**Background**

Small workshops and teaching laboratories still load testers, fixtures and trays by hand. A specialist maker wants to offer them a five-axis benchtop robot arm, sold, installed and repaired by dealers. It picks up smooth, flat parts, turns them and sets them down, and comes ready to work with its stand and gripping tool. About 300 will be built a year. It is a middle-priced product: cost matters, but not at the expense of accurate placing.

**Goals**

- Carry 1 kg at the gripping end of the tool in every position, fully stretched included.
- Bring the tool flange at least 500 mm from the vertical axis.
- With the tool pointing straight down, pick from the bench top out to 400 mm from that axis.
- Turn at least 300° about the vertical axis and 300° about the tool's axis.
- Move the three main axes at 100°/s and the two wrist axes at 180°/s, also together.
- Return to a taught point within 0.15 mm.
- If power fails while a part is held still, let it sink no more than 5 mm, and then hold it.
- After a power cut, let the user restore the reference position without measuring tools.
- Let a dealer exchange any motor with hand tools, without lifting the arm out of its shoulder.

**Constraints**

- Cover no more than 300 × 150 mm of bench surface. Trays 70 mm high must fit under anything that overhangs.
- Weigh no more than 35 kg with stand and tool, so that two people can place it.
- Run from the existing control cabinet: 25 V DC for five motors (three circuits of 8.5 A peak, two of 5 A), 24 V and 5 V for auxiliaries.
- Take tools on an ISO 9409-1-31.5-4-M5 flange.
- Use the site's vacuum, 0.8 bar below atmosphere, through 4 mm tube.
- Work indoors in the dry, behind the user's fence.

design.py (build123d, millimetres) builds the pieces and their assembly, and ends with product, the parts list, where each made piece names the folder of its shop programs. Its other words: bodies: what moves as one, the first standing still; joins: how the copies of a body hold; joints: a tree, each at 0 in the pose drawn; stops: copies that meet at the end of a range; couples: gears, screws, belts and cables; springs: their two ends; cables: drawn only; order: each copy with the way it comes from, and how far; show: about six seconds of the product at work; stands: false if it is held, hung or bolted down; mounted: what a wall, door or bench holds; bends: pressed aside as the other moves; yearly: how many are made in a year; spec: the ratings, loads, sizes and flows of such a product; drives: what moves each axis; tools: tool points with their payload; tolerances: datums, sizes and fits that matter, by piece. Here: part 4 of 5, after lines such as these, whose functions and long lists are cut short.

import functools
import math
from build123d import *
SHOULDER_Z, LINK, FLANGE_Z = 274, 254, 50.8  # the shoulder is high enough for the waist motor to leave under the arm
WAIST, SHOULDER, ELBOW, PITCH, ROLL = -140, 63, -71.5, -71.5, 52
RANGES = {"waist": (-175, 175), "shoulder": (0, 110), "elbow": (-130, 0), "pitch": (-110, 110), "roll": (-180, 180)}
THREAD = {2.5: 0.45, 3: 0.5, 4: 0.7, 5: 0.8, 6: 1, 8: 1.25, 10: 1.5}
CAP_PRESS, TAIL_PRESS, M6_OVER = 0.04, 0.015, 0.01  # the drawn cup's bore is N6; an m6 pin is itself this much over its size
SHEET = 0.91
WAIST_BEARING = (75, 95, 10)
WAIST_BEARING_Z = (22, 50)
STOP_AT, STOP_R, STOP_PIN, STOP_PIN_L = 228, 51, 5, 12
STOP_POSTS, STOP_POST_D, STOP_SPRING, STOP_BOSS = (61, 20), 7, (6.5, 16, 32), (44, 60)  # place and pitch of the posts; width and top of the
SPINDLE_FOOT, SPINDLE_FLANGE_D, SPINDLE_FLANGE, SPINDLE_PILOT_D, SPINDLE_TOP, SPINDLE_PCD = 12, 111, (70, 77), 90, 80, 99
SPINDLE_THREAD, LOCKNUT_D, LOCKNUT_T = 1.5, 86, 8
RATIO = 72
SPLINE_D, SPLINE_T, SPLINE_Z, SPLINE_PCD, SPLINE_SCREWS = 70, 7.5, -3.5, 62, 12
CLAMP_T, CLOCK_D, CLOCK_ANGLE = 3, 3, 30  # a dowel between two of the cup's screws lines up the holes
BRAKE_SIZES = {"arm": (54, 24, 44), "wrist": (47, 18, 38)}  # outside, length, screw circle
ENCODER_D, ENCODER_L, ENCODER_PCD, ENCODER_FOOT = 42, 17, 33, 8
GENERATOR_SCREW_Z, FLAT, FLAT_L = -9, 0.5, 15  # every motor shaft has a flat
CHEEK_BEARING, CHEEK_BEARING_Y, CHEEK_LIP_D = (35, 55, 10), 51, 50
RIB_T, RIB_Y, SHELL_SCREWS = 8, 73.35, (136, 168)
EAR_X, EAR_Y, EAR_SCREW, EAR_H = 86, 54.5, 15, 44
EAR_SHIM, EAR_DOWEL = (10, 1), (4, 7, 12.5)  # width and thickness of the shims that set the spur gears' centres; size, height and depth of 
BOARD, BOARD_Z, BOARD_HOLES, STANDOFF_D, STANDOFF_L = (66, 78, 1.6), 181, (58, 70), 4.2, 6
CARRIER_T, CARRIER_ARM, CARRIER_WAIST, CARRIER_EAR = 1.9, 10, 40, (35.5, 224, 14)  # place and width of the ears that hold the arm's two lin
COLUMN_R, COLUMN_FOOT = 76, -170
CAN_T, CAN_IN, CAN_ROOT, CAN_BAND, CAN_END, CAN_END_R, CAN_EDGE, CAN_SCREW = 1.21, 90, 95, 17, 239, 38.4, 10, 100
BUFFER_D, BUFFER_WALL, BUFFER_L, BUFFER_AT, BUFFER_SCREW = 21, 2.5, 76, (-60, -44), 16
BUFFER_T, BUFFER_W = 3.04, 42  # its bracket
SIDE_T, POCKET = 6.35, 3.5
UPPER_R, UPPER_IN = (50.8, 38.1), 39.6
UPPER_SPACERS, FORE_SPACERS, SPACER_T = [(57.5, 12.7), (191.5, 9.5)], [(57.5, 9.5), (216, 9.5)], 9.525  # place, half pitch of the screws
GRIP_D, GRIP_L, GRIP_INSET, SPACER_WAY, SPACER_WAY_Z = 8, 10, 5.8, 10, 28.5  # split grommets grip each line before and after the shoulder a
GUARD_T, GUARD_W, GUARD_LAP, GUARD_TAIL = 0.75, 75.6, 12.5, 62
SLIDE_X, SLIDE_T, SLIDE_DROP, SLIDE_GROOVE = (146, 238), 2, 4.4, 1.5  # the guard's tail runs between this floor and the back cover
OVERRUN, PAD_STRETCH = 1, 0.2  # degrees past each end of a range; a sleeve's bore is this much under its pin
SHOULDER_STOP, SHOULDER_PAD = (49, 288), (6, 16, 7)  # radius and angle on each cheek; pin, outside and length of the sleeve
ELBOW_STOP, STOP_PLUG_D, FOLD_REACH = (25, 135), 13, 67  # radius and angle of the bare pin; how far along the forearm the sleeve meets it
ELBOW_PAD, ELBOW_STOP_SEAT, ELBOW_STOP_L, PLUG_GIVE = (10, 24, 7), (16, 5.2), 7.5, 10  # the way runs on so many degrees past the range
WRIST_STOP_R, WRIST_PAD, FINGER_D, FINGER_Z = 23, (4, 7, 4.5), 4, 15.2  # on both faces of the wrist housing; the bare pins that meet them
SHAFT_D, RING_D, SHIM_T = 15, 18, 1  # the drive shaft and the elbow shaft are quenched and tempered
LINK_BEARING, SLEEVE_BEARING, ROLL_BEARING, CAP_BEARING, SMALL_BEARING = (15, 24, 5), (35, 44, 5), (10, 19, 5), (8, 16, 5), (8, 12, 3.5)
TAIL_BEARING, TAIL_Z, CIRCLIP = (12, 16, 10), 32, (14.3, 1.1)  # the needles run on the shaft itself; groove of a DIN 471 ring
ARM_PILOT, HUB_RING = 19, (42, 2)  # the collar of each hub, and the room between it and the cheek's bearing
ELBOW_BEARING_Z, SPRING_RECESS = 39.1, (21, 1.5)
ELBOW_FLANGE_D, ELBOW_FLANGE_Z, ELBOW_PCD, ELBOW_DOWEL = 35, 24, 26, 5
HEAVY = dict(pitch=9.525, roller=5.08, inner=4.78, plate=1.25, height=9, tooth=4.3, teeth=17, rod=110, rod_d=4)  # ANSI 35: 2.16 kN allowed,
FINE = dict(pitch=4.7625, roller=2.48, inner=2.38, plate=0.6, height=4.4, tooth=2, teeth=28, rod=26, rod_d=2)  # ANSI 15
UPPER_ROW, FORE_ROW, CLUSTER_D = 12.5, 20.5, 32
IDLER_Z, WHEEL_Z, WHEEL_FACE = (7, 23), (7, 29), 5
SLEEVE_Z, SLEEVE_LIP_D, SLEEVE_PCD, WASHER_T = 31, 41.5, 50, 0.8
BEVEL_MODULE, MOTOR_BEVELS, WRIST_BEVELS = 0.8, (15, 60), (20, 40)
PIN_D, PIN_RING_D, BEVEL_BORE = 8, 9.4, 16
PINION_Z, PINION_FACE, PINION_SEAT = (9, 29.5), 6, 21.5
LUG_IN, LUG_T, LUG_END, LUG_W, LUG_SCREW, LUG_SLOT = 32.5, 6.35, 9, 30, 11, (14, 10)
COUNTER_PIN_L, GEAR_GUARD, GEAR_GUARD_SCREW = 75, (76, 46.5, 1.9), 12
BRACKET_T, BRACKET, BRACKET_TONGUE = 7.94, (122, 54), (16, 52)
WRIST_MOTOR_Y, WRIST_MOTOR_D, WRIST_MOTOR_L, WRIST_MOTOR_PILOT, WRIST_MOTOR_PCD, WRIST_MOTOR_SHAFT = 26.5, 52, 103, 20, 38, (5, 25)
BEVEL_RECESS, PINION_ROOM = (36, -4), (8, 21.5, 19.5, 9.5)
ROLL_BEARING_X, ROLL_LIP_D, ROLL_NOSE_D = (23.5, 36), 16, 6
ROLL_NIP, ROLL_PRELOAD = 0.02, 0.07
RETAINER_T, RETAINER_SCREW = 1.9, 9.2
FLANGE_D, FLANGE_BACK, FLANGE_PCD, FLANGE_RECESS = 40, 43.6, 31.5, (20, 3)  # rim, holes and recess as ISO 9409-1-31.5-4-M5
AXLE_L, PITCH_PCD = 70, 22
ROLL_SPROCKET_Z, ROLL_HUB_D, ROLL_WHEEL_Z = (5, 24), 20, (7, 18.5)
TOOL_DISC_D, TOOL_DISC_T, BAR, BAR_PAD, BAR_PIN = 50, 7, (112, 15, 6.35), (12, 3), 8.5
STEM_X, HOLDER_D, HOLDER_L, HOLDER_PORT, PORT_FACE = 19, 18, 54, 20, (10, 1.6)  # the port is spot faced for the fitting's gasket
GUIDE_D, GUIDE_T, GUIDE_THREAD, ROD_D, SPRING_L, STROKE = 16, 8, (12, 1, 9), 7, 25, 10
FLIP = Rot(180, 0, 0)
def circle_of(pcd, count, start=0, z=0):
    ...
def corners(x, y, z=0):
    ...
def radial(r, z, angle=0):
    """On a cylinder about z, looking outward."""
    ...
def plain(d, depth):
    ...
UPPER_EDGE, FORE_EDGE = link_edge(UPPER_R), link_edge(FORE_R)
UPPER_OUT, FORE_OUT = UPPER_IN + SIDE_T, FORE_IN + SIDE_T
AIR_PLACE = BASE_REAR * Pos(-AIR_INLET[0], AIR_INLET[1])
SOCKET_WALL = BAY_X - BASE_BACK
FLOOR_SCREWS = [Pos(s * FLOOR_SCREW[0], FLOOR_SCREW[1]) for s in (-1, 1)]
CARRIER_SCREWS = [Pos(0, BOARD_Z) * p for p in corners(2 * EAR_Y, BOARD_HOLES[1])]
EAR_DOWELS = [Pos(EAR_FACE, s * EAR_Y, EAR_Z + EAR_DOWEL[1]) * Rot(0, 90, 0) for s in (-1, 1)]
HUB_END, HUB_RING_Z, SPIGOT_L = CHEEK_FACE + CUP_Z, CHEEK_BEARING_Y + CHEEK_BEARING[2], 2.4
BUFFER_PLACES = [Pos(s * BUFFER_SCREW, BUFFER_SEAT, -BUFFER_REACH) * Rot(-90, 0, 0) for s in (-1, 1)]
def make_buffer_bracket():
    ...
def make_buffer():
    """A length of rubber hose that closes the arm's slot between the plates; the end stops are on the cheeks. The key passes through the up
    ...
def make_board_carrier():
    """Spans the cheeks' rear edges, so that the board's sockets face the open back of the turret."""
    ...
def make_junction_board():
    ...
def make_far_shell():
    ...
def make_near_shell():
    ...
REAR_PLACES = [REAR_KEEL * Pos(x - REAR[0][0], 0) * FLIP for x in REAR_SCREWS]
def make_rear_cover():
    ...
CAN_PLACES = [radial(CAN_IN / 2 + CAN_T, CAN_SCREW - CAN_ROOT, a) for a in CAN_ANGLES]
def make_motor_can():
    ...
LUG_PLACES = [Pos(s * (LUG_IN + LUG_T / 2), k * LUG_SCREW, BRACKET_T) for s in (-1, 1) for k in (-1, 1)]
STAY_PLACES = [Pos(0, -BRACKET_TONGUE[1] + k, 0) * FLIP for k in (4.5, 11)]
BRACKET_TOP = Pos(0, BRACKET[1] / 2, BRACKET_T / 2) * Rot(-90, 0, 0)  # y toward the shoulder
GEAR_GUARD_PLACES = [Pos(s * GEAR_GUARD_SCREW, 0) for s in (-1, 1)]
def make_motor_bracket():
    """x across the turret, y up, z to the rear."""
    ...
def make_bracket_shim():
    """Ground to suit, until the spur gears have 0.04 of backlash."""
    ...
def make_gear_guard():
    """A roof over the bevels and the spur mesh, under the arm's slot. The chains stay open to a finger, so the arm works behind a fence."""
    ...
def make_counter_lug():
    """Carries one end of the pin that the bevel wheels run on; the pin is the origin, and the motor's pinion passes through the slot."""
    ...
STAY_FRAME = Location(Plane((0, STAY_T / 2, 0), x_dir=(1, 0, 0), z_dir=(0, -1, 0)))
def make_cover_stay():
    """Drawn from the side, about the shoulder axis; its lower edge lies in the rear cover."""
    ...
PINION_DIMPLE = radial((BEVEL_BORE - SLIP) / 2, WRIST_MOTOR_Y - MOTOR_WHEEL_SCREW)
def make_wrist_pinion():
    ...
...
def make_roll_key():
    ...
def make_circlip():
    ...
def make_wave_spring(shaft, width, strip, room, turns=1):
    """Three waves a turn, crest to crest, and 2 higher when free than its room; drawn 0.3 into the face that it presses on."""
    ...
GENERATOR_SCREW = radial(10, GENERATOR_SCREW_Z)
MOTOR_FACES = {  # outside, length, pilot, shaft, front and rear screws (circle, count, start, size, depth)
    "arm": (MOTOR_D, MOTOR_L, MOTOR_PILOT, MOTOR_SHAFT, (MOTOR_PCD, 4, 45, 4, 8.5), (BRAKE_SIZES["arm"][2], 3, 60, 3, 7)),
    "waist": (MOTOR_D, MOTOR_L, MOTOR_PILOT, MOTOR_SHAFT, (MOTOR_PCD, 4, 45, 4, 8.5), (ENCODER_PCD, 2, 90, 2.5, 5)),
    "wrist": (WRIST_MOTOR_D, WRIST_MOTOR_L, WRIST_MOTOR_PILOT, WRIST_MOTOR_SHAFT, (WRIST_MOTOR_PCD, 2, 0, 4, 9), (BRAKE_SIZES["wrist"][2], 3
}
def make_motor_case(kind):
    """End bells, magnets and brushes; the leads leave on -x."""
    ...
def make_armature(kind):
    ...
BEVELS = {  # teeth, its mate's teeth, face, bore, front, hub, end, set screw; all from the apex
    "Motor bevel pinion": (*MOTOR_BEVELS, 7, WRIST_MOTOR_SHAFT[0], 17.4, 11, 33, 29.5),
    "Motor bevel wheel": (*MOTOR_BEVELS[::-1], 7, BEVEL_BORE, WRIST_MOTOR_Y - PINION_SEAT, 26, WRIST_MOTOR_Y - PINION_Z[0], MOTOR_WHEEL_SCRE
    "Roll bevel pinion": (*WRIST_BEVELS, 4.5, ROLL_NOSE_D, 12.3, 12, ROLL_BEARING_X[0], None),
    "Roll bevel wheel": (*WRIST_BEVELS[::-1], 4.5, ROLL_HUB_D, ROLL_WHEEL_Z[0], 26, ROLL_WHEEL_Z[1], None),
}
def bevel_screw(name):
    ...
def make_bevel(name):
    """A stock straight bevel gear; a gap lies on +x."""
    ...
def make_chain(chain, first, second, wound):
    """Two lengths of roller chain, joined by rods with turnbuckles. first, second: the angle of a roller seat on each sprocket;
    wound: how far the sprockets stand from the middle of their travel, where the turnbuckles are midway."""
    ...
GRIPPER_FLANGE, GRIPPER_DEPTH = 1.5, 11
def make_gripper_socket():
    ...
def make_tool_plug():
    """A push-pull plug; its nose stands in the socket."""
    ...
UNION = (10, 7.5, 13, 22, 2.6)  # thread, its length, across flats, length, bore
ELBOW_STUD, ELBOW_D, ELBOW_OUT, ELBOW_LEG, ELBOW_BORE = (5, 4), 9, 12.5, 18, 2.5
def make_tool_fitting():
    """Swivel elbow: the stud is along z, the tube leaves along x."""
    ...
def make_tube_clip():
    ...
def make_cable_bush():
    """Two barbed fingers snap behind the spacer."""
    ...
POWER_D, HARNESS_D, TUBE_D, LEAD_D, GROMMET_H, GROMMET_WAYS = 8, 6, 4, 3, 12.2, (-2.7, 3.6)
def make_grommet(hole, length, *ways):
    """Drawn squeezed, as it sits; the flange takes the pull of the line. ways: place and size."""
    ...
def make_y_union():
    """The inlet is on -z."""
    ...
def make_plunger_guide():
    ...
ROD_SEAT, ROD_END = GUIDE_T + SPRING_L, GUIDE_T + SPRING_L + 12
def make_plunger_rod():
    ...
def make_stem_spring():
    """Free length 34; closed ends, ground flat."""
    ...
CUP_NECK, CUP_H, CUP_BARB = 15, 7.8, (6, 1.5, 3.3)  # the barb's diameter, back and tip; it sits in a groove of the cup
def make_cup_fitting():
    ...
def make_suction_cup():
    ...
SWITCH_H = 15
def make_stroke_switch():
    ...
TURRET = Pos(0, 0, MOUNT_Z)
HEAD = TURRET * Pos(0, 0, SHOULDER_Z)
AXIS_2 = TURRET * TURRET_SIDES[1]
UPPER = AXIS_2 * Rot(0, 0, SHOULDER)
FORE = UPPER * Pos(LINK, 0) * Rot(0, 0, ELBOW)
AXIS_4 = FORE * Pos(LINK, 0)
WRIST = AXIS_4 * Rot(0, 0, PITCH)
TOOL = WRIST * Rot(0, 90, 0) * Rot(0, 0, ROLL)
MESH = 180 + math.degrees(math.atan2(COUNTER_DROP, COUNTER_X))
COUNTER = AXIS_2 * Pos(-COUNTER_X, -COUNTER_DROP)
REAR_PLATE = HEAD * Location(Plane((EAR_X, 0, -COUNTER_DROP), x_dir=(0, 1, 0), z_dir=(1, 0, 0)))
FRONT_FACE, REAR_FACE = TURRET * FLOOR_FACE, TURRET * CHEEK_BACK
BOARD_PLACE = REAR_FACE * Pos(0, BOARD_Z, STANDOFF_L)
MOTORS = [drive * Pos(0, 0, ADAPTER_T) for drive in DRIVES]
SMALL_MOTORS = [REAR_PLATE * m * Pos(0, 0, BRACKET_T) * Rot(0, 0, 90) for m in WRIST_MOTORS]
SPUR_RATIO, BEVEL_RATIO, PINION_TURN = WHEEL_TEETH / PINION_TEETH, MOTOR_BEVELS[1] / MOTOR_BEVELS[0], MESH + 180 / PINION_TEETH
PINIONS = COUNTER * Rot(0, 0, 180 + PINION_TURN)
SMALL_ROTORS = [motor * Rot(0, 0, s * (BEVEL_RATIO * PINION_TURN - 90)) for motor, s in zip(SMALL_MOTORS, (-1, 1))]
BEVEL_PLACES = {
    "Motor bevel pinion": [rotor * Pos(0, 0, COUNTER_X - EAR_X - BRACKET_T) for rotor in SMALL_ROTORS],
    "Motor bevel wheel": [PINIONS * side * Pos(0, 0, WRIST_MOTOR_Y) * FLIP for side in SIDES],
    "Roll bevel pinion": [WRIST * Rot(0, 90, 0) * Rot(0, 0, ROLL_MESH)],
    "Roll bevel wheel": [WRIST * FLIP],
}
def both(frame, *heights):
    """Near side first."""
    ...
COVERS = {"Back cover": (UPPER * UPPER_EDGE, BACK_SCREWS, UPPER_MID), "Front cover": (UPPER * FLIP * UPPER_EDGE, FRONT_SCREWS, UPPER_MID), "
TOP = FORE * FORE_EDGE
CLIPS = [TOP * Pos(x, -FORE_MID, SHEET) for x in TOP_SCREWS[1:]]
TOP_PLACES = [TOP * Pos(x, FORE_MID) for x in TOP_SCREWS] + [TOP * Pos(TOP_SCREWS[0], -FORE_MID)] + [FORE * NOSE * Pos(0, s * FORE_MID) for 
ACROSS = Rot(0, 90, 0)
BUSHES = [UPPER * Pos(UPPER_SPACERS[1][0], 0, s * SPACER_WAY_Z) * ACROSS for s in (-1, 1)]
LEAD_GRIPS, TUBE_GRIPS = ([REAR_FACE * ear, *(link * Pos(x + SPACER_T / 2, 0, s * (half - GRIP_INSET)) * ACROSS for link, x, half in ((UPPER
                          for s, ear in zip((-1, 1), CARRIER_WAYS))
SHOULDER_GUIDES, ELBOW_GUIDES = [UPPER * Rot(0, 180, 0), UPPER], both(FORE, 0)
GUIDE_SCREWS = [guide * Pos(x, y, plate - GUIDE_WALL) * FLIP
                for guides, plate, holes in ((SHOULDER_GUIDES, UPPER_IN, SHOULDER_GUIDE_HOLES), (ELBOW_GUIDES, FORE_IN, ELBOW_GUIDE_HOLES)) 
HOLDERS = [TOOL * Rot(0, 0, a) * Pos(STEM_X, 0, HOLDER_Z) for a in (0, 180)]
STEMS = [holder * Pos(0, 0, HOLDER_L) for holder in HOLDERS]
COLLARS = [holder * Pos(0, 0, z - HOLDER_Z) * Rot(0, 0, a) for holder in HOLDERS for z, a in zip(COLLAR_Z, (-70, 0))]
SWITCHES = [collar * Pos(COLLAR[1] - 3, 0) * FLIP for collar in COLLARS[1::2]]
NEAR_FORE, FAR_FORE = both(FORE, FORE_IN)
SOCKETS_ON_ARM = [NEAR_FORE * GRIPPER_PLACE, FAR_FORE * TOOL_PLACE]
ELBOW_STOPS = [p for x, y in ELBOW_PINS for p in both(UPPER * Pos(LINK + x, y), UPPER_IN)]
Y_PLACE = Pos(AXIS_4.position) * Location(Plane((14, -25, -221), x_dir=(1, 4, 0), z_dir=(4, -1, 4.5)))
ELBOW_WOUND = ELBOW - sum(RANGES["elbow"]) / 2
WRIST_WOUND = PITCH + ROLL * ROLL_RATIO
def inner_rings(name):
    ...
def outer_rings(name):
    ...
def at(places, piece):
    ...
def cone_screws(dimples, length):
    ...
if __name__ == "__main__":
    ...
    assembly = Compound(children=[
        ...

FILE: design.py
        UPPER * FLIP * Pos(0, 0, HUB_RING_Z) * sleeve(CHEEK_BEARING[0], 45, HUB_RING[1]),  # Hub shim-1
        UPPER * Pos(0, 0, HUB_RING_Z) * make_wave_spring(CHEEK_BEARING[0], 2.8, 0.5, HUB_RING[1]),  # Hub spring-1
        FRONT_FACE * make_buffer_bracket(),  # Buffer bracket-1
        HEAD * Pos(BUFFER_AT[0], 0, BUFFER_AT[1]) * Rot(0, 0, 90) * make_buffer(),  # Buffer-1
        *at([FRONT_FACE * p * Pos(0, 0, BUFFER_WALL) for p in BUFFER_PLACES], button_screw(3, 6)),  # Buffer screw
        REAR_FACE * make_board_carrier(),  # Board carrier-1
        *at([FRONT_FACE * p * Pos(0, 0, BUFFER_T) for p in FLOOR_SCREWS] + [REAR_FACE * p * Pos(0, 0, CARRIER_T) for p in CARRIER_SCREWS], button_screw(4, 10)),  # Carrier screw
        *at([BOARD_PLACE * p for p in corners(*BOARD_HOLES, -STANDOFF_L)], sleeve(3, STANDOFF_D, STANDOFF_L)),  # Standoff
        BOARD_PLACE * make_junction_board(),  # Junction board-1
        *at([BOARD_PLACE * p for p in corners(*BOARD_HOLES, BOARD[2])], pan_screw(3, 6)),  # Board screw
        REAR_PLATE * make_motor_bracket(),  # Motor bracket-1
        *at([REAR_PLATE * p for p in corners(2 * EAR_Y, 2 * EAR_SCREW, BRACKET_T)], cap_screw(5, 20)),  # Bracket screw
        *at([REAR_PLATE * Pos(s * EAR_Y, 0, -EAR_SHIM[1]) for s in (-1, 1)], make_bracket_shim()),  # Bracket shim
        *at([TURRET * p * Pos(0, 0, -11) for p in EAR_DOWELS], dowel(EAR_DOWEL[0], 20)),  # Bracket dowel
        REAR_PLATE * BRACKET_TOP * make_gear_guard(),  # Gear guard-1
        *at([REAR_PLATE * BRACKET_TOP * p * Pos(0, 0, GEAR_GUARD[2]) for p in GEAR_GUARD_PLACES], button_screw(3, 8)),  # Gear guard screw
        *at([p * Rot(0, 0, 180) for p in both(COUNTER, LUG_IN)], make_counter_lug()),  # Counter lug
        *at([REAR_PLATE * p for p in LUG_PLACES], sunk_screw(3, 16)),  # Lug screw
        COUNTER * Pos(0, 0, -COUNTER_PIN_L / 2) * dowel(PIN_D, COUNTER_PIN_L),  # Counter pin-1
        *at(both(COUNTER, PINION_Z[1]), make_ring("Short pin spacer")),  # Short pin spacer
        *at(both(COUNTER, PINION_Z[0] + SMALL_BEARING[2]), make_ring("Pinion spacer")),  # Pinion spacer
        COUNTER * Pos(0, 0, -PINION_Z[0]) * make_ring("Long pin spacer"),  # Long pin spacer-1
        *at(both(PINIONS, 0), make_wrist_pinion()),  # Wrist pinion
        *inner_rings("Counter bearing"),  # Counter bearing inner
        *outer_rings("Counter bearing"),  # Counter bearing outer
        *at(BEVEL_PLACES["Motor bevel wheel"], make_bevel("Motor bevel wheel")),  # Motor bevel wheel
        *cone_screws([p * PINION_DIMPLE for p in both(PINIONS, 0)], 6),  # Bevel wheel screw
        *at(BEVEL_PLACES["Motor bevel pinion"], make_bevel("Motor bevel pinion")),  # Motor bevel pinion
        *at([p * bevel_screw("Motor bevel pinion") * Pos(0, 0, -FLAT) for p in BEVEL_PLACES["Motor bevel pinion"]], set_screw(3, 3)),  # Pinion set screw
        *at(SMALL_MOTORS, make_motor_case("wrist")),  # Wrist motor case
        *at(SMALL_ROTORS, make_armature("wrist")),  # Wrist armature
        *at([m * p * FLIP for m in SMALL_MOTORS for p in circle_of(WRIST_MOTOR_PCD, 2, 0, -BRACKET_T)], cap_screw(4, 16)),  # Wrist motor screw
        HEAD * STAY_FRAME * make_cover_stay(),  # Cover stay-1
        *at([REAR_PLATE * p for p in STAY_PLACES], cap_screw(3, 16)),  # Stay screw
        HEAD * make_rear_cover(),  # Rear cover-1
        *at([HEAD * p * Pos(0, 0, 0.05) for p in REAR_PLACES], button_screw(3, 8)),  # Rear cover screw
        *at(both(AXIS_2, CAN_ROOT), make_motor_can()),  # Motor can
        *at([can * p for can in both(AXIS_2, CAN_ROOT) for p in CAN_PLACES], button_screw(3, 6)),  # Can screw
        HEAD * make_near_shell(),  # Near shell-1
        HEAD * make_far_shell(),  # Far shell-1
        *at([TURRET * radial(COLUMN_R, z, a) for a in (-90, 90) for z in SHELL_SCREWS], button_screw(3, 8)),  # Shell screw
        UPPER * FLIP * Pos(0, 0, UPPER_IN) * make_upper_near_plate(),  # Upper near plate-1
        UPPER * Pos(0, 0, UPPER_IN) * make_upper_far_plate(),  # Upper far plate-1
        UPPER * Pos(UPPER_SPACERS[0][0], 0) * ACROSS * make_shoulder_spacer(),  # Shoulder spacer-1
        UPPER * Pos(UPPER_SPACERS[1][0], 0) * ACROSS * make_upper_spacer(),  # Upper spacer-1
        *at([p * Pos(x, s * y) for p in both(UPPER, UPPER_OUT) for x, y in UPPER_SPACERS for s in (-1, 1)], sunk_screw(4, 16)),  # Upper arm screw
        UPPER * FLIP * make_shoulder_flange(),  # Shoulder flange-1
        UPPER * FLIP * FLANGE_CLOCK * Pos(0, 0, UPPER_IN - 7) * dowel(CLOCK_D, 12),  # Flange dowel-1
        UPPER * make_drive_shaft(),  # Drive shaft-1
        UPPER * FLIP * Pos(0, 0, WHEEL_Z[1]) * make_circlip(),  # Circlip-1
        *inner_rings("Sleeve bearing"),  # Sleeve bearing inner
        *outer_rings("Sleeve bearing"),  # Sleeve bearing outer
        *at([UPPER * Pos(0, 0, UPPER_IN) * p for p in SLEEVE_PLACES], sleeve(3.2, 9, WASHER_T)),  # Sleeve washer
        *at([UPPER * Pos(0, 0, UPPER_IN - WASHER_T) * p for p in SLEEVE_PLACES], button_screw(3, 6)),  # Sleeve screw
        UPPER * FLIP * Pos(0, 0, TAIL_Z) * sleeve(*TAIL_BEARING),  # Tail bearing-1
        *at([UPPER, FORE], make_elbow_sprocket()),  # Elbow sprocket
        *at([UPPER, FORE], make_sprocket_bush()),  # Sprocket bush
        *at([link * p for link in (UPPER, FORE) for p in BUSH_SCREWS], sunk_screw(3, 12)),  # Bush screw
        *at([UPPER, FORE], make_key()),  # Key
        FORE * Pos(0, 0, FORE_OUT) * sleeve(SHAFT_D, 21, SHIM_T),  # Shim-1
        FORE * Pos(0, 0, -ELBOW_BEARING_Z) * make_wave_spring(SHAFT_D, 2, 0.4, SHIM_T + SPRING_RECESS[1], 3),  # Elbow spring-1
        *at(both(AXIS_2 * Rot(0, 0, MESH), 0), make_wrist_wheel()),  # Wrist wheel
        *inner_rings("Wheel bearing"),  # Wheel bearing inner
        *outer_rings("Wheel bearing"),  # Wheel bearing outer
        *at(both(UPPER, WHEEL_Z[0] + LINK_BEARING[2]), make_ring("Wheel spacer")),  # Wheel spacer
        UPPER * make_chain(HEAVY, 0, ELBOW, ELBOW_WOUND),  # Elbow chain-1
        *at([UPPER * Pos(0, 0, s * UPPER_ROW) for s in (-1, 1)], make_chain(FINE, MESH - SHOULDER, 0, ELBOW_WOUND + WRIST_WOUND)),  # Upper wrist chain
        COVERS["Back cover"][0] * make_back_cover(),  # Back cover-1
        COVERS["Front cover"][0] * make_front_cover(),  # Front cover-1
        COVERS["Bottom cover"][0] * make_bottom_cover(),  # Bottom cover-1
        TOP * make_top_cover(),  # Top cover-1
        *at([p * Pos(0, 0, SHEET) for p in [edge * Pos(x, s * mid) for edge, screws, mid in COVERS.values() for x in screws for s in (-1, 1)] + TOP_PLACES], pan_screw(2.5, 6)),  # Cover screw
        *at(CLIPS, make_tube_clip()),  # Tube clip
        *at([clip * Pos(0, 0, 2) for clip in CLIPS], pan_screw(2.5, 8)),  # Clip screw
        TOP * Pos(0, 0, -GUARD_T) * make_elbow_guard(),  # Elbow guard-1
        UPPER * UPPER_EDGE * Pos(0, 0, -SLIDE_DROP - SLIDE_T) * make_guard_slide(),  # Guard slide-1
        FORE * make_elbow_shaft(),  # Elbow shaft-1
        *at([FORE * p for p in circle_of(ELBOW_PCD, 4, 45, FORE_OUT)], sunk_screw(4, 12)),  # Elbow screw
        *at([FORE * p for p in circle_of(ELBOW_PCD, 2, 0, FORE_OUT - 12.2)], dowel(ELBOW_DOWEL, 12)),  # Elbow dowel
        *at(ELBOW_STOPS, make_elbow_stop_pin()),  # Elbow stop pin
        *at([p * Pos(0, 0, -ELBOW_PAD[2]) for p in ELBOW_STOPS[2:]], stop_pad(*ELBOW_PAD)),  # Elbow stop pad
        *at(both(FORE * Pos(*PLUG_AT), FORE_OUT), plain(STOP_PLUG_D, SIDE_T)),  # Elbow stop plug
        *inner_rings("Elbow bearing"),  # Elbow bearing inner
        *outer_rings("Elbow bearing"),  # Elbow bearing outer
        *at(both(UPPER * Pos(LINK, 0), 0), make_idler_sprocket()),  # Idler sprocket
        *inner_rings("Idler bearing"),  # Idler bearing inner
        *outer_rings("Idler bearing"),  # Idler bearing outer
        *at(both(FORE, IDLER_Z[0] + LINK_BEARING[2]), make_ring("Idler spacer")),  # Idler spacer
        FORE * FLIP * Pos(0, 0, IDLER_Z[1]) * make_ring("Elbow spacer"),  # Elbow spacer-1
        NEAR_FORE * make_fore_near_plate(),  # Fore near plate-1
        FAR_FORE * make_fore_far_plate(),  # Fore far plate-1
        *at([FORE * Pos(x, 0) * ACROSS for x, _ in FORE_SPACERS], make_fore_spacer()),  # Fore spacer
        *at([p * Pos(x, s * y) for p in both(FORE, FORE_OUT) for x, y in FORE_SPACERS for s in (-1, 1)], sunk_screw(4, 16)),  # Forearm screw
        *at(BUSHES, make_cable_bush()),  # Cable bush
        *at([p * Pos(0, 0, -GRIP_L) for p in LEAD_GRIPS], make_grommet(GRIP_D, GRIP_L, (0, LEAD_D))),  # Lead grommet
        *at([p * Pos(0, 0, -GRIP_L) for p in TUBE_GRIPS], make_grommet(GRIP_D, GRIP_L, (0, TUBE_D))),  # Tube grommet
        *at(SHOULDER_GUIDES, make_shoulder_guide()),  # Shoulder guide
        *at(ELBOW_GUIDES, make_elbow_guide()),  # Elbow guide
        *at(GUIDE_SCREWS, button_screw(3, 6)),  # Guide screw
        *at(SOCKETS_ON_ARM, make_gripper_socket()),  # Gripper socket
        *at([s * p * Pos(0, 0, GRIPPER_FLANGE) for s in SOCKETS_ON_ARM for p in GRIPPER_SCREWS], button_screw(2.5, 6)),  # Gripper socket screw
        SOCKETS_ON_ARM[1] * make_tool_plug(),  # Tool plug-1
        *at([FORE * Pos(0, 0, s * FORE_ROW) for s in (-1, 1)], make_chain(FINE, -ELBOW, PITCH, WRIST_WOUND)),  # Fore wrist chain
        *at(both(AXIS_4, 0), make_pitch_cap()),  # Pitch cap
        *inner_rings("Pitch bearing"),  # Pitch bearing inner
        *outer_rings("Pitch bearing"),  # Pitch bearing outer
        WRIST * Pos(0, 0, -AXLE_L / 2) * dowel(PIN_D, AXLE_L),  # Wrist axle-1
        WRIST * make_wrist_housing(),  # Wrist housing-1
        *at([WRIST * p * Pos(0, 0, WRIST_PAD[2] - 12) for p in WRIST_STOPS], dowel(WRIST_PAD[0] + M6_OVER, 12)),  # Wrist stop pin
        *at([WRIST * p for p in WRIST_STOPS], stop_pad(*WRIST_PAD)),  # Wrist stop pad
        FORE * Pos(FORE_SPACERS[1][0] - SPACER_T / 2, 0, FINGER_Z) * ACROSS * dowel(FINGER_D + M6_OVER, 24),  # Pitch finger-1
        WRIST * FLIP * ROLL_FINGER * Pos(0, 0, FINGER_ROOT) * dowel(FINGER_D + M6_OVER, 20),  # Roll finger-1
        WRIST * make_pitch_sprocket(),  # Pitch sprocket-1
        *at([WRIST * p for p in circle_of(PITCH_PCD, 3, 60, PITCH_FACE - 3)], cap_screw(3, 12)),  # Pitch sprocket screw
        WRIST * FLIP * make_roll_sprocket(),  # Roll sprocket-1
        *inner_rings("Sprocket bearing"),  # Sprocket bearing inner
        *outer_rings("Sprocket bearing"),  # Sprocket bearing outer
        WRIST * FLIP * Pos(0, 0, -BEVEL_RECESS[1]) * make_ring("Mesh spacer"),  # Mesh spacer-1
        WRIST * FLIP * Pos(0, 0, ROLL_SPROCKET_Z[0] + CAP_BEARING[2]) * make_ring("Sprocket spacer"),  # Sprocket spacer-1
        WRIST * FLIP * Pos(0, 0, ROLL_SPROCKET_Z[1]) * make_ring("Axle spacer"),  # Axle spacer-1
        *at(BEVEL_PLACES["Roll bevel wheel"], make_bevel("Roll bevel wheel")),  # Roll bevel wheel
        *at(BEVEL_PLACES["Roll bevel pinion"], make_bevel("Roll bevel pinion")),  # Roll bevel pinion
        TOOL * make_roll_key(),  # Roll key-1
        *inner_rings("Roll bearing"),  # Roll bearing inner
        *outer_rings("Roll bearing"),  # Roll bearing outer
        TOOL * Pos(0, 0, ROLL_BEARING_X[0] + ROLL_BEARING[2]) * make_ring("Roll spacer"),  # Roll spacer-1
        TOOL * Pos(0, 0, ROLL_BEARING_X[0] + ROLL_BEARING[2] + ROLL_PRELOAD / 2) * make_ring("Roll shaft spacer"),  # Roll shaft spacer-1
        WRIST * NECK_FACE * Pos(0, 0, ROLL_NIP) * make_roll_retainer(),  # Roll retainer-1
        *at([WRIST * NECK_FACE * p * Pos(0, 0, ROLL_NIP + RETAINER_T) for p in RETAINER_PLACES], sunk_screw(2.5, 8)),  # Retainer screw
        TOOL * make_roll_shaft(),  # Roll shaft-1

        TOOL * Pos(0, 0, BEVELS["Roll bevel pinion"][4] - WASHER_T) * sleeve(2.7, 8, WASHER_T),  # Pinion washer-1
        TOOL * Pos(0, 0, BEVELS["Roll bevel pinion"][4] - WASHER_T) * FLIP * cap_screw(2.5, 6),  # Pinion screw-1
        TOOL * make_tool_disc(),  # Tool disc-1
        TOOL * circle_of(FLANGE_PCD, 1, 90, FLANGE_Z - 6)[0] * dowel(5, 12),  # Tool dowel-1
        *at([TOOL * p for p in circle_of(FLANGE_PCD, 4, 45, BAR_Z)], sunk_screw(5, 12)),  # Tool screw
        TOOL * Pos(0, 0, BAR_Z) * make_tool_bar(),  # Tool bar-1
        TOOL * Pos(BAR_PIN, 0, BAR_Z - 5.5) * dowel(3, 10),  # Bar dowel-1
        TOOL * Pos(0, 0, HOLDER_Z) * sunk_screw(5, 16),  # Bar screw-1
        *at(HOLDERS, make_stem_holder()),  # Stem holder
        *at([h * Pos(0, 0, -BAR[2]) * FLIP for h in HOLDERS], sunk_screw(5, 12)),  # Holder screw
        *at(COLLARS, make_holder_collar()),  # Holder collar
        *at([c * COLLAR_SCREW for c in COLLARS], set_screw(3, 3)),  # Collar screw
        *at(SWITCHES, make_stroke_switch()),  # Stroke switch
        *at([s * Pos(0, 0, SWITCH_H) for s in SWITCHES], cap_screw(3, 20)),  # Switch screw
        *at([h * PORT_PLACE for h in HOLDERS], make_tool_fitting()),  # Tool fitting
        Y_PLACE * make_y_union(),  # Y union-1
        *at(STEMS, make_plunger_guide()),  # Plunger guide
        *at(STEMS, make_plunger_rod()),  # Plunger rod
        *at([s * Pos(0, 0, GUIDE_T) for s in STEMS], make_stem_spring()),  # Stem spring
        *at([s * Pos(0, 0, ROD_END) for s in STEMS], make_cup_fitting()),  # Cup fitting
        *at([s * Pos(0, 0, ROD_END + CUP_NECK) for s in STEMS], make_suction_cup()),  # Suction cup
    ])


# ================================================================ the product
def spot(frame, x=0, y=0, z=0):
    return [round(v, 3) for v in (frame * Pos(x, y, z)).position]


def way(frame, x=0, y=0, z=1):
    return [round(v, 5) for v in ((frame * Pos(x, y, z)).position - frame.position).normalized()]


def c(name, *numbers):
    return [f"{name}-{n}" for n in numbers or (1,)]


def each(name, last, first=1):
    return c(name, *range(first, last + 1))


def made(name, material, finish, **more):
    return {name: {"folder": name.lower().replace(" ", "_"), "material": material, "finish": finish, **more}}


def bought(what, *names, **more):
    return {name: {"bought": what, **more} for name in names}


def threads(places, d, depth, male=False, pitch=None):
    return [{"male": male, "d": d, "pitch": pitch or THREAD[d], "from": spot(p), "to": spot(p, z=-depth)} for p in places]


def motor_threads(kind):
    _, length, _, _, front, rear = MOTOR_FACES[kind]
    return threads([p * FLIP for p in circle_of(*front[:3])], *front[3:]) + threads(circle_of(*rear[:3], length), *rear[3:])


def bevel_gear(name, grams, fixing="set screw"):
    teeth, _, _, bore, _, hub, _, screw = BEVELS[name]
    return bought(f"precision bevel gear module {BEVEL_MODULE}, {teeth} teeth, bore {bore}, hardened, with {fixing}", name, material="steel C45", finish="blackened steel", grams=grams,
                  **({"threads": threads([bevel_screw(name)], 3, (hub - bore) / 2)} if screw else {}))


def urethane(name, size, kind="sleeve", stretch=PAD_STRETCH, shore=90):
    bore, outside, length = round(size[0] - stretch, 1), *size[1:]
    return bought(f"urethane {kind} {shore} Shore A, {outside} x {bore} x {length}", name, material="TPU", finish="black rubber", grams=round(0.00094 * (outside ** 2 - bore ** 2) * length, 1))


def brake(name, kind, rating, grams):
    what = f"spring-applied brake 24 V {rating}"
    return {**bought(what, f"{name} body", material=MILD, finish="zinc steel", grams=0.92 * grams, threads=threads(circle_of(ENCODER_PCD, 2, 90, BRAKE_SIZES[kind][1]), 2.5, 5)),
            **bought(what, f"{name} disc", material=MILD, finish="steel", grams=0.08 * grams)}


def hard_pin(name, d, length, kind="dowel pin ISO 8734 m6"):
    return bought(f"hardened and ground {kind}, {d} x {length}", name, material="bearing steel 100Cr6", finish="steel", grams=round(0.0062 * d ** 2 * length, 1))


def cone_point(length, *names):
    return bought(f"cone point set screw ISO 4027 M3 x {length}, 45H", *names, material=STEEL, finish=DARK, grams=0.2, threads=threads([Location()], 3, length - 1.2, True))


def ball_bearing(what, *names, grams=None):
    halves = [{}, {}] if grams is None else [{"grams": g, "material": "bearing steel 100Cr6", "finish": "steel"} for g in (0.35 * grams, 0.65 * grams)]
    return {f"{name} bearing {ring}": {"bought": what, **more} for name in names for ring, more in zip(("inner", "outer"), halves)}


ALU, CAST, SOFT_ALU, STEEL, FREE, MILD = "aluminium 6061-T6", "aluminium A356", "aluminium 5052-H32", "steel C45", "free-cutting steel 11SMnPb30", "mild steel S235"
ACETAL = "acetal (POM)"
PALE, PALE_PLASTIC, BLACK, ANODISED, BLUE, DARK = "#d3d4c4 paint", "#d3d4c4 plastic", "black paint", "black anodised", "#1d2250 paint", "blackened steel"
GEAR = f"strain wave gear set, size 20, {RATIO}:1, 34 N m, with Oldham coupling"
ARM_MOTOR = "brushed DC servo motor 25 V 3.4 A, 0.28 N m, peak 0.7 N m 8.5 A, 2400 rpm, dia 63"
WRIST_MOTOR = "brushed DC servo motor 25 V 2.6 A, 0.18 N m, peak 0.35 N m 5 A, 2800 rpm, dia 52, long tail"
CUP = "suction cup 25 mm, silicone, on its barbed fitting M5"
PIECES = {
    **made("Riser foot", MILD, BLUE), **made("Riser tube", MILD, BLUE), **made("Riser top", MILD, BLUE), **made("Mounting plate", ALU, "aluminium"),
    **made("Homing foot", ALU, BLACK), **made("Homing post", ALU, BLACK), **made("Homing fork", ALU, BLACK), **made("Post plate", SOFT_ALU, BLACK),
    **made("Base", CAST, BLACK, threads=threads([AIR_PLACE], 10, SOCKET_WALL, pitch=1)), **made("Anchor", ALU, "aluminium"), **made("Stop post", STEEL, "steel"), **made("Stop dog", "wear steel 450 HB", "steel"), **made("Glide deck", ACETAL, "black plastic"),
    **made("Waist spindle", STEEL, "steel", threads=threads([Pos(0, 0, WAIST_BEARING_Z[0])], WAIST_BEARING[0], WAIST_BEARING_Z[0] - SPINDLE_FOOT, True, SPINDLE_THREAD)),
    **made("Waist locknut", STEEL, DARK, threads=threads([Pos(0, 0, LOCKNUT_T)], WAIST_BEARING[0], LOCKNUT_T, pitch=SPINDLE_THREAD)),
    **made("Turret", CAST, PALE), **made("Cup clamp", STEEL, DARK), **made("Motor adapter", ALU, "aluminium"), **made("Shoulder hub", STEEL, "steel"),
    **made("Buffer bracket", MILD, BLACK), **made("Buffer", "rubber NBR", "black rubber"), **made("Board carrier", SOFT_ALU, "aluminium"), **made("Junction board", "FR4", "green plastic"),
    **made("Motor bracket", ALU, ANODISED), **made("Bracket shim", MILD, "steel"), **made("Counter lug", ALU, ANODISED), **made("Gear guard", MILD, BLACK), **made("Cover stay", ALU, "aluminium"), **made("Wrist pinion", STEEL, "steel"), **made("Wrist wheel", STEEL, "steel"),
    **made("Rear cover", "ABS", PALE_PLASTIC), **made("Near shell", "ABS", PALE_PLASTIC), **made("Far shell", "ABS", PALE_PLASTIC), **made("Motor can", SOFT_ALU, PALE),
    **made("Upper near plate", ALU, PALE), **made("Upper far plate", ALU, PALE), **made("Shoulder spacer", ALU, "aluminium"), **made("Upper spacer", ALU, "aluminium"),
    **made("Shoulder flange", STEEL, "steel"), **made("Drive shaft", STEEL, "steel"), **made("Elbow sprocket", STEEL, DARK), **made("Sprocket bush", STEEL, DARK),
    **made("Back cover", SOFT_ALU, PALE), **made("Front cover", SOFT_ALU, PALE), **made("Bottom cover", SOFT_ALU, PALE), **made("Top cover", SOFT_ALU, PALE),
    **made("Elbow guard", "PP", "black plastic", flexible=True), **made("Guard slide", "PP", "black plastic"), **made("Shoulder guide", ACETAL, "black plastic"), **made("Elbow guide", ACETAL, "black plastic"),
    **made("Elbow shaft", STEEL, "steel"), **made("Elbow stop pin", STEEL, "steel"), **made("Idler sprocket", STEEL, DARK),
    **made("Fore near plate", ALU, PALE), **made("Fore far plate", ALU, PALE), **made("Fore spacer", ALU, "aluminium"), **made("Pitch cap", ALU, ANODISED),
    **made("Wrist housing", ALU, ANODISED), **made("Pitch sprocket", STEEL, DARK), **made("Roll sprocket", STEEL, DARK), **made("Roll retainer", MILD, DARK), **made("Roll shaft", STEEL, DARK),
    **made("Tool disc", ALU, "aluminium"), **made("Tool bar", ALU, "aluminium"), **made("Stem holder", ALU, "aluminium"), **made("Holder collar", ALU, "aluminium"),
    **{k: v for name in RINGS for k, v in made(name, FREE, "steel").items()},
    **bought("ISO10642 M8x25", "Plate screw"), **bought("ISO7089 M8", "Post washer"), **bought("ISO4762 M8x25", "Post bolt", finish=DARK), **bought("ISO7380 M4x8", "Post plate screw", finish=DARK),
    **bought("ISO4762 M10x90", "Rear base bolt"), **bought("ISO4762 M10x55", "Front base bolt", finish=DARK), **bought("ISO2338 6x20", "Base dowel"),
    **hard_pin("Stop pin", STOP_PIN, STOP_PIN_L), **hard_pin("Counter pin", PIN_D, COUNTER_PIN_L, "precision shaft h6"), **hard_pin("Wrist axle", PIN_D, AXLE_L, "precision shaft h6"), **bought("ISO2338 5x12", "Tool dowel", "Elbow dowel"), **bought("ISO2338 3x10", "Bar dowel"),
    **hard_pin("Shoulder stop pin", SHOULDER_PAD[0], 20), **hard_pin("Wrist stop pin", WRIST_PAD[0], 12), **hard_pin("Pitch finger", FINGER_D, 24), **hard_pin("Roll finger", FINGER_D, 20),
    **urethane("Stop spring", STOP_SPRING, "spring", 0, 80), **urethane("Shoulder stop pad", SHOULDER_PAD), **urethane("Elbow stop pad", ELBOW_PAD, shore=80), **urethane("Wrist stop pad", WRIST_PAD),
    **bought(f"urethane plug 95 Shore A, {STOP_PLUG_D} x {SIDE_T}", "Elbow stop plug", material="TPU", finish="black rubber", grams=1),
    **bought("ISO2338 3x12", "Anchor dowel", "Flange dowel"), **bought("ISO2338 3x30", "Hub dowel"), **bought("ISO2338 4x20", "Bracket dowel"),
    **bought("ISO10642 M5x16", "Anchor screw", "Bar screw"), **bought("ISO10642 M5x12", "Tool screw", "Holder screw"), **bought("ISO10642 M4x16", "Spindle screw", "Motor screw", "Upper arm screw", "Forearm screw", finish=DARK),
    **bought("ISO10642 M4x12", "Elbow screw"), **bought("ISO10642 M3x16", "Lug screw"), **bought("ISO10642 M3x12", "Bush screw", "Tie screw"), **bought("ISO10642 M3x8", "Deck screw"), **bought("ISO10642 M2.5x8", "Retainer screw"),
    **bought("ISO4762 M5x20", "Bracket screw"), **bought("ISO4762 M4x16", "Cup screw", "Wrist motor screw"), **bought("ISO4762 M4x40", "Hub screw"), **bought("ISO4762 M3x12", "Pitch sprocket screw"),
    **bought("ISO4762 M3x16", "Stay screw", "Spline screw"), **bought("ISO4762 M3x20", "Adapter screw", "Switch screw", "Wrist brake screw"), **bought("ISO4762 M3x25", "Brake screw"), **bought("ISO4762 M2.5x12", "Encoder screw"), **bought("ISO4762 M2.5x6", "Pinion screw"),
    **bought("ISO7380 M4x10", "Carrier screw"), **bought("ISO7380 M3x8", "Socket screw", "Rear cover screw", "Shell screw", "Gear guard screw"), **bought("ISO7380 M3x6", "Buffer screw", "Can screw", "Sleeve screw", "Guide screw"),
    **bought("ISO7380 M2.5x6", "Gripper socket screw", finish=DARK), **bought("ISO7045 M3x6", "Board screw"), **bought("ISO7045 M2.5x6", "Cover screw"), **bought("ISO7045 M2.5x8", "Clip screw", finish=DARK),
    **bought("ISO4026 M3x6", "Generator screw"), **cone_point(6, "Bevel wheel screw"), **bought("ISO4026 M3x3", "Pinion set screw", "Collar screw"),
    **bought("large washer ISO 7093 3.2 x 9", "Sleeve washer", material=MILD, finish="zinc steel", grams=0.4), **bought("large washer DIN 9021 2.7 x 8", "Pinion washer", material=MILD, finish="zinc steel", grams=0.3), **bought("STANDOFF M3x6", "Standoff"),
    **bought("parallel key DIN 6885 B 5 x 5 x 12", "Key", material=STEEL, finish="steel", grams=2), **bought("parallel key DIN 6885 A 2 x 2 x 8", "Roll key", material=STEEL, finish="steel", grams=0.2), **bought("ORING 72x1.5", "O-ring"),
    **bought("shim ring DIN 988 15 x 21 x 1", "Shim", material=STEEL, finish="steel", grams=1.3), **bought("shim ring DIN 988 35 x 45 x 2", "Hub shim", material=STEEL, finish="steel", grams=10),
    **bought("laminated shim ring 90 x 95 x 0.5", "Waist shim", material="stainless steel 304", finish="steel", grams=3),
    **bought("wave spring for a 35 mm shaft, 150 N at 2 mm", "Hub spring", material="spring steel", finish=DARK, grams=1.4, flexible=True),
    **bought("crest-to-crest wave spring for a 15 mm shaft, 4.5 free, 80 N at 2.5 mm", "Elbow spring", material="spring steel", finish=DARK, grams=1, flexible=True),
    **bought("circlip DIN 471 15 x 1", "Circlip", material="spring steel", finish=DARK, grams=0.7, flexible=True),
    **bought("radial shaft seal 8 x 18 x 5, NBR", "Shaft seal", material="rubber NBR", finish="black rubber", grams=2),
    **bought("split grommet for a 14 mm hole, with ways for 6 and 4 mm", "Harness grommet", material="rubber NBR", finish="black rubber", grams=2),
    **bought("split grommet for a 14 mm hole, with a way for 8 mm", "Power grommet", material="rubber NBR", finish="black rubber", grams=2),
    **bought("split grommet for an 8 mm hole, gripping 3 mm", "Lead grommet", material="rubber NBR", finish="black rubber", grams=0.5),
    **bought("split grommet for an 8 mm hole, gripping 4 mm", "Tube grommet", material="rubber NBR", finish="black rubber", grams=0.5),
    **bought("screw-down saddle with 3.6 mm cable tie", "Loop tie", material="PA6", finish="black plastic", grams=1),
    **ball_bearing("sealed angular contact ball bearing 71815 AC-2RZ, 75 x 95 x 10", "Waist", grams=150), **ball_bearing("sealed ball bearing 61907-2RS C3, 35 x 55 x 10", "Cheek", grams=75),
    **ball_bearing("sealed ball bearing 6707-2RS C3, 35 x 44 x 5", "Sleeve", grams=15), **ball_bearing("shielded ball bearing MR128-ZZ, 8 x 12 x 3.5", "Counter", grams=1),
    **ball_bearing("BEARING 6802", "Wheel", "Elbow", "Idler"), **ball_bearing("BEARING 6800", "Roll"), **ball_bearing("BEARING 688", "Pitch", "Sprocket"),
    **bought("drawn cup needle bearing HK1210, 12 x 16 x 10, 6.2 kN static", "Tail bearing", material="bearing steel 100Cr6", finish="steel", grams=4.6),
    **bought(GEAR, "Circular spline", material=STEEL, finish="steel", grams=105), **bought(GEAR, "Flexspline", material=STEEL, finish="steel", grams=50),
    **bought(GEAR, "Wave generator", material=STEEL, finish="steel", grams=115, threads=threads([GENERATOR_SCREW], 3, 6)),
    **bought(ARM_MOTOR, "Waist motor case", material=MILD, finish=BLACK, grams=720, threads=motor_threads("waist")), **bought(ARM_MOTOR, "Waist armature", material=MILD, finish="steel", grams=380),
    **bought(ARM_MOTOR + ", long tail", "Arm motor case", material=MILD, finish=BLACK, grams=720, threads=motor_threads("arm")), **bought(ARM_MOTOR + ", long tail", "Arm armature", material=MILD, finish="steel", grams=385),
    **bought(WRIST_MOTOR, "Wrist motor case", material=MILD, finish=BLACK, grams=505, threads=motor_threads("wrist")), **bought(WRIST_MOTOR, "Wrist armature", material=MILD, finish="steel", grams=270),
    **brake("Brake", "arm", "6 W, 0.6 N m", 250), **brake("Wrist brake", "wrist", "4 W, 0.3 N m", 150),
    **bought("incremental optical encoder 5 V 40 mA, 1000 lines with index", "Encoder body", material="PC", finish="black plastic", grams=22),
    **bought("incremental optical encoder 5 V 40 mA, 1000 lines with index", "Encoder disc", material="stainless steel 304", finish="steel", grams=3),
    **bevel_gear("Motor bevel pinion", 8), **bevel_gear("Motor bevel wheel", 55), **bevel_gear("Roll bevel pinion", 9, "keyway"), **bevel_gear("Roll bevel wheel", 22, "pin hole"),
    **bought("roller chain ANSI 35, 9.525 pitch, with M4 rods and turnbuckles", "Elbow chain", material=STEEL, finish=DARK, grams=175),
    **bought("roller chain ANSI 15, 4.76 pitch, with turnbuckles", "Upper wrist chain", "Fore wrist chain", material=STEEL, finish=DARK, grams=52),
    **bought("keyed circular socket with square flange, shell 20, 12 poles, 10 A", "Power socket", material="PBT-GF30", finish="black plastic", grams=18),
    **bought("keyed circular socket with square flange, shell 20, 20 poles, 3 A, second key position", "Signal socket", material="PBT-GF30", finish="black plastic", grams=18),
    **bought("push-in Y union for 4 mm tube", "Y union", material="PBT-GF30", finish="#2a45a0 plastic", grams=3),
    **bought("keyed circular socket with two-hole flange, 6 poles", "Gripper socket", material="PBT-GF30", finish="black plastic", grams=4),
    **bought("keyed push-pull plug with strain relief, 6 poles", "Tool plug", material="PBT-GF30", finish="black plastic", grams=5),
    **bought("push-in bulkhead union M10 x 1, for 4 mm tube at both ends", "Air union", material="brass C360", finish="nickel", grams=14, threads=threads([Location()], 10, UNION[1], True, 1)),
    **bought("push-in swivel elbow M5 with gasket, for 4 mm tube", "Tool fitting", material="PBT-GF30", finish="#3a5878 plastic", grams=4, threads=threads([Location()], *ELBOW_STUD, True)),
    **bought("nylon snap bush for a 10 mm hole", "Cable bush", material="PA6", finish="black plastic", grams=0.3),
    **bought("saddle clip for 4 mm tube", "Tube clip", material="PA6", finish="black plastic", grams=1),
    **bought("spring plunger M12 x 1 for suction cups, 10 stroke, with switch magnet", "Plunger guide", material="brass C360", finish=DARK, grams=14, threads=threads([Location()], GUIDE_THREAD[0], GUIDE_THREAD[2], True, GUIDE_THREAD[1])),
    **bought("spring plunger M12 x 1 for suction cups, 10 stroke, with switch magnet", "Plunger rod", material="stainless steel 303", finish="steel", grams=20, threads=threads([Pos(0, 0, ROD_END)], 5, 6.5)),
    **bought("spring plunger M12 x 1 for suction cups, 10 stroke, with switch magnet", "Stem spring", material="stainless steel 304", finish="stainless steel", grams=2),
    **bought(CUP, "Cup fitting", material=ALU, finish=BLACK, grams=3, threads=threads([Location()], 5, 5, True)),
    **bought(CUP, "Suction cup", material="silicone", finish="#c9b56a plastic", grams=1),
    **bought("magnetic stroke switch 24 V 0.1 A", "Stroke switch", material="PBT-GF30", finish="black plastic", grams=3),
}
PIECES["Stem holder"]["threads"] = threads([Pos(0, 0, HOLDER_L)], GUIDE_THREAD[0], GUIDE_THREAD[2] + 2, pitch=GUIDE_THREAD[1])
PIECES["Fore far plate"]["threads"] = threads([OUTLET_PLACE], 10, SIDE_T, pitch=1)


def gear_output(n):
    """What turns with the flexspline of the shoulder (2) or the elbow (3)."""
    return c("Flexspline", n) + c("Cup clamp", n) + each("Hub screw", 6 * n - 6, 6 * n - 11) + c("Shoulder hub", n - 1) + c("Hub dowel", n - 1) + c("Cheek bearing inner", n - 1)


def rotor(n):
    own = c("Waist armature") if n == 1 else c("Arm armature", n - 1) + c("Brake disc", n - 1)
    return own + c("Wave generator", n) + c("Generator screw", n) + c("Encoder disc", n)


def wrist_train(name, n):
    """The bodies between the motor and the forearm chain; n is 1 on the near side."""
    pair = (2 * n - 1, 2 * n)
    return {f"{name} rotor": c("Wrist armature", n) + c("Wrist brake disc", n) + c("Encoder disc", n + 3) + c("Motor bevel pinion", n) + c("Pinion set screw", n),
            f"{name} pinion": c("Wrist pinion", n) + c("Motor bevel wheel", n) + c("Bevel wheel screw", n) + c("Counter bearing outer", *pair),
            f"{name} wheel": c("Wrist wheel", n) + c("Wheel bearing outer", *pair),
            f"{name} idler": c("Idler sprocket", n) + c("Idler bearing outer", *pair)}


def all_of(**counts):
    return [copy for name, count in counts.items() for copy in each(name.replace("_", " "), count)]


BODIES = {
    "base": c("Riser foot"),
    "turret": each("O-ring", 3) + c("Loop tie", 2) + c("Tie screw", 2) + all_of(
        Turret=1, Power_grommet=1, Harness_grommet=1, Lead_grommet=1, Tube_grommet=1, Shoulder_stop_pin=2, Shoulder_stop_pad=2, Gear_guard=1, Gear_guard_screw=2, Stop_pin=1, Waist_spindle=1, Spindle_spacer=1, Waist_locknut=1, Spindle_screw=6, Waist_bearing_inner=2, Circular_spline=3, Spline_screw=3 * SPLINE_SCREWS, Motor_adapter=3, Shaft_seal=3, Adapter_screw=12, Motor_screw=12,
        Waist_motor_case=1, Arm_motor_case=2, Brake_body=2, Brake_screw=6, Wrist_brake_body=2, Wrist_brake_screw=6, Encoder_body=5, Encoder_screw=10, Cheek_bearing_outer=2, Buffer_bracket=1, Buffer=1, Buffer_screw=2, Board_carrier=1,
        Carrier_screw=6, Standoff=4, Junction_board=1, Board_screw=4, Motor_bracket=1, Bracket_screw=4, Bracket_shim=2, Bracket_dowel=2, Counter_lug=2, Lug_screw=4, Counter_pin=1, Short_pin_spacer=2, Long_pin_spacer=1, Pinion_spacer=2, Counter_bearing_inner=4,
        Wrist_motor_case=2, Wrist_motor_screw=4, Cover_stay=1, Stay_screw=2, Rear_cover=1, Rear_cover_screw=2, Motor_can=2, Can_screw=6, Near_shell=1, Far_shell=1, Shell_screw=4),
    "upper arm": gear_output(2) + c("Lead grommet", 2) + c("Tube grommet", 2) + all_of(
        Upper_near_plate=1, Upper_far_plate=1, Shoulder_spacer=1, Upper_spacer=1, Upper_arm_screw=8, Shoulder_flange=1, Flange_dowel=1, Hub_shim=1, Sleeve_bearing_outer=1, Sleeve_washer=2, Sleeve_screw=2, Tail_bearing=1, Elbow_bearing_outer=2,
        Elbow_chain=1, Upper_wrist_chain=2, Cable_bush=2, Shoulder_guide=2, Guide_screw=4, Elbow_stop_pin=4, Elbow_stop_pad=2, Guard_slide=1, Back_cover=1, Front_cover=1, Cover_screw=12),
    "elbow drive": gear_output(3) + all_of(Drive_shaft=1, Hub_spring=1, Circlip=1, Sleeve_bearing_inner=1, Elbow_sprocket=1, Sprocket_bush=1, Bush_screw=6, Key=1, Wheel_bearing_inner=4, Wheel_spacer=2),
    "forearm": c("Elbow sprocket", 2) + c("Sprocket bush", 2) + each("Bush screw", 12, 7) + c("Key", 2) + each("Cover screw", 24, 13) + c("Air union", 2) + c("Lead grommet", 3) + c("Tube grommet", 3) + each("Guide screw", 8, 5) + all_of(
        Fore_near_plate=1, Fore_far_plate=1, Fore_spacer=2, Forearm_screw=8, Elbow_shaft=1, Elbow_screw=4, Elbow_dowel=2, Elbow_stop_plug=2, Elbow_bearing_inner=2, Idler_bearing_inner=4, Idler_spacer=2, Elbow_spacer=1, Shim=1, Elbow_spring=1, Elbow_guide=2, Gripper_socket=2,
        Gripper_socket_screw=4, Tool_plug=1, Pitch_finger=1, Fore_wrist_chain=2, Pitch_cap=2, Pitch_bearing_outer=2, Bottom_cover=1, Top_cover=1, Tube_clip=2, Clip_screw=2, Elbow_guard=1, Y_union=1),
    "wrist": all_of(Wrist_housing=1, Wrist_axle=1, Pitch_sprocket=1, Pitch_sprocket_screw=3, Pitch_bearing_inner=2, Sprocket_bearing_inner=2, Mesh_spacer=1, Sprocket_spacer=1, Axle_spacer=1,
                    Roll_bearing_outer=2, Roll_spacer=1, Roll_retainer=1, Retainer_screw=2, Wrist_stop_pin=4, Wrist_stop_pad=4),
    "roll sprocket": all_of(Roll_sprocket=1, Sprocket_bearing_outer=2, Roll_bevel_wheel=1, Roll_finger=1),
    "flange": all_of(
        Roll_shaft=1, Roll_key=1, Roll_shaft_spacer=1, Roll_bearing_inner=2, Roll_bevel_pinion=1, Pinion_washer=1, Pinion_screw=1, Tool_disc=1, Tool_dowel=1, Tool_screw=4, Tool_bar=1, Bar_dowel=1, Bar_screw=1, Stem_holder=2, Holder_screw=2,
        Holder_collar=4, Collar_screw=4, Stroke_switch=2, Switch_screw=2, Tool_fitting=2, Plunger_guide=2, Stem_spring=2),
    **{f"stem {n}": c("Plunger rod", n) + c("Cup fitting", n) + c("Suction cup", n) for n in (1, 2)},
    "waist rotor": rotor(1), "shoulder rotor": rotor(2), "elbow rotor": rotor(3), **wrist_train("roll", 1), **wrist_train("pitch", 2),
}

X, Y, Z, NEAR, DOWNWARD = [1, 0, 0], [0, 1, 0], [0, 0, 1], [0, -1, 0], [0, 0, -1]
ALONG_TOOL = way(TOOL)
POSE = {"waist": WAIST, "shoulder": SHOULDER, "elbow": ELBOW, "pitch": PITCH, "roll": ROLL}


def hinge(name, on, frame, axis, moves=None):
    span = {"range": [end - POSE[name] for end in RANGES[name]]} if name in RANGES else {}
    return {"name": name, "type": "hinge", "on": on, "moves": moves or name, "at": spot(frame), "axis": axis, **span}


JOINTS = [
    hinge("waist", "base", TURRET, Z, "turret"), hinge("shoulder", "turret", AXIS_2, Y, "upper arm"), hinge("elbow", "upper arm", FORE, Y, "forearm"),
    hinge("pitch", "forearm", AXIS_4, Y, "wrist"), hinge("roll", "wrist", TOOL, ALONG_TOOL, "flange"),
    hinge("elbow drive", "turret", AXIS_2, Y), hinge("roll sprocket", "wrist", AXIS_4, Y),
    hinge("waist rotor", "turret", MOTORS[0], Z), hinge("shoulder rotor", "turret", MOTORS[1], Y), hinge("elbow rotor", "turret", MOTORS[2], Y),
    *[joint for name, motor in zip(("roll", "pitch"), SMALL_MOTORS) for joint in (
        hinge(f"{name} idler", "forearm", FORE, Y), hinge(f"{name} wheel", "turret", AXIS_2, Y), hinge(f"{name} pinion", "turret", COUNTER, Y), hinge(f"{name} rotor", "turret", motor, X))],
    *[{"name": f"stem {n}", "type": "slide", "on": "flange", "moves": f"stem {n}", "at": spot(stem), "axis": way(stem, z=-1), "range": [0, STROKE]} for n, stem in enumerate(STEMS, 1)],
]
# The chains also turn the elbow and wrist motors when a joint nearer the base moves; each couple gives only its own joint's share
COUPLES = [
    {"follows": "waist rotor", "drive": "waist", "ratio": RATIO, "between": ["Wave generator-1", "Flexspline-1"], "unit": True},
    {"follows": "shoulder rotor", "drive": "shoulder", "ratio": -RATIO, "between": ["Wave generator-2", "Flexspline-2"], "unit": True},
    {"follows": "elbow drive", "drive": "elbow", "between": ["Elbow sprocket-1", "Elbow sprocket-2"], "belt": "Elbow chain-1"},
    {"follows": "elbow rotor", "drive": "elbow drive", "ratio": -RATIO, "between": ["Wave generator-3", "Flexspline-3"], "unit": True},
    {"follows": "roll sprocket", "drive": "roll", "ratio": ROLL_RATIO, "between": ["Roll bevel wheel-1", "Roll bevel pinion-1"]},
    *[couple for n, name, last, sprocket in ((1, "roll", "roll sprocket", "Roll sprocket-1"), (2, "pitch", "pitch", "Pitch sprocket-1")) for couple in (
        {"follows": f"{name} idler", "drive": last, "between": [f"Idler sprocket-{n}", sprocket], "belt": f"Fore wrist chain-{n}"},
        {"follows": f"{name} wheel", "drive": f"{name} idler", "between": [f"Wrist wheel-{n}", f"Idler sprocket-{n}"], "belt": f"Upper wrist chain-{n}"},
        {"follows": f"{name} pinion", "drive": f"{name} wheel", "ratio": -SPUR_RATIO, "between": [f"Wrist pinion-{n}", f"Wrist wheel-{n}"]},
        {"follows": f"{name} rotor", "drive": f"{name} pinion", "ratio": BEVEL_RATIO * (-1) ** n, "between": [f"Motor bevel pinion-{n}", f"Motor bevel wheel-{n}"]})],
]

# Rated and peak torques: motor x ratio x efficiency (0.8 for a strain wave gear, 0.85 for the wrist's gears and chains).
# With 1 kg at the cups and everything level, the pitch bears 2.1 N m, the elbow 7.6 and the shoulder joint 17. The elbow's chain hands its 7.6 to the turret, so the
# shoulder's gear holds 9.4, and the rest of its 16 reaches full speed in a third of a second. The brakes hold 43 N m at shoulder and elbow, 4.8 in pitch and 2.4 in roll.
DRIVE_LIST = [
    {"joint": "waist", "by": ["Waist motor case-1", "Waist armature-1"], "rated": 16, "peak": 40, "speed": 100},
    {"joint": "shoulder", "by": ["Arm motor case-1", "Arm armature-1"], "rated": 16, "peak": 40, "speed": 100, "brake": True},
    {"joint": "elbow", "by": ["Arm motor case-2", "Arm armature-2"], "rated": 15, "peak": 38, "speed": 100, "brake": True, "with": "shoulder"},
    {"joint": "pitch", "by": ["Wrist motor case-2", "Wrist armature-2"], "rated": 2.4, "peak": 4.7, "speed": 180, "brake": True, "with": "elbow"},
    {"joint": "roll", "by": ["Wrist motor case-1", "Wrist armature-1"], "rated": 1.2, "peak": 2.3, "speed": 180, "brake": True, "with": "pitch"},
]


def pressed(copies, *hosts):
    """Each host takes an equal share of the copies."""
    return [[copy, hosts[k * len(hosts) // len(copies)], "press"] for k, copy in enumerate(copies)]
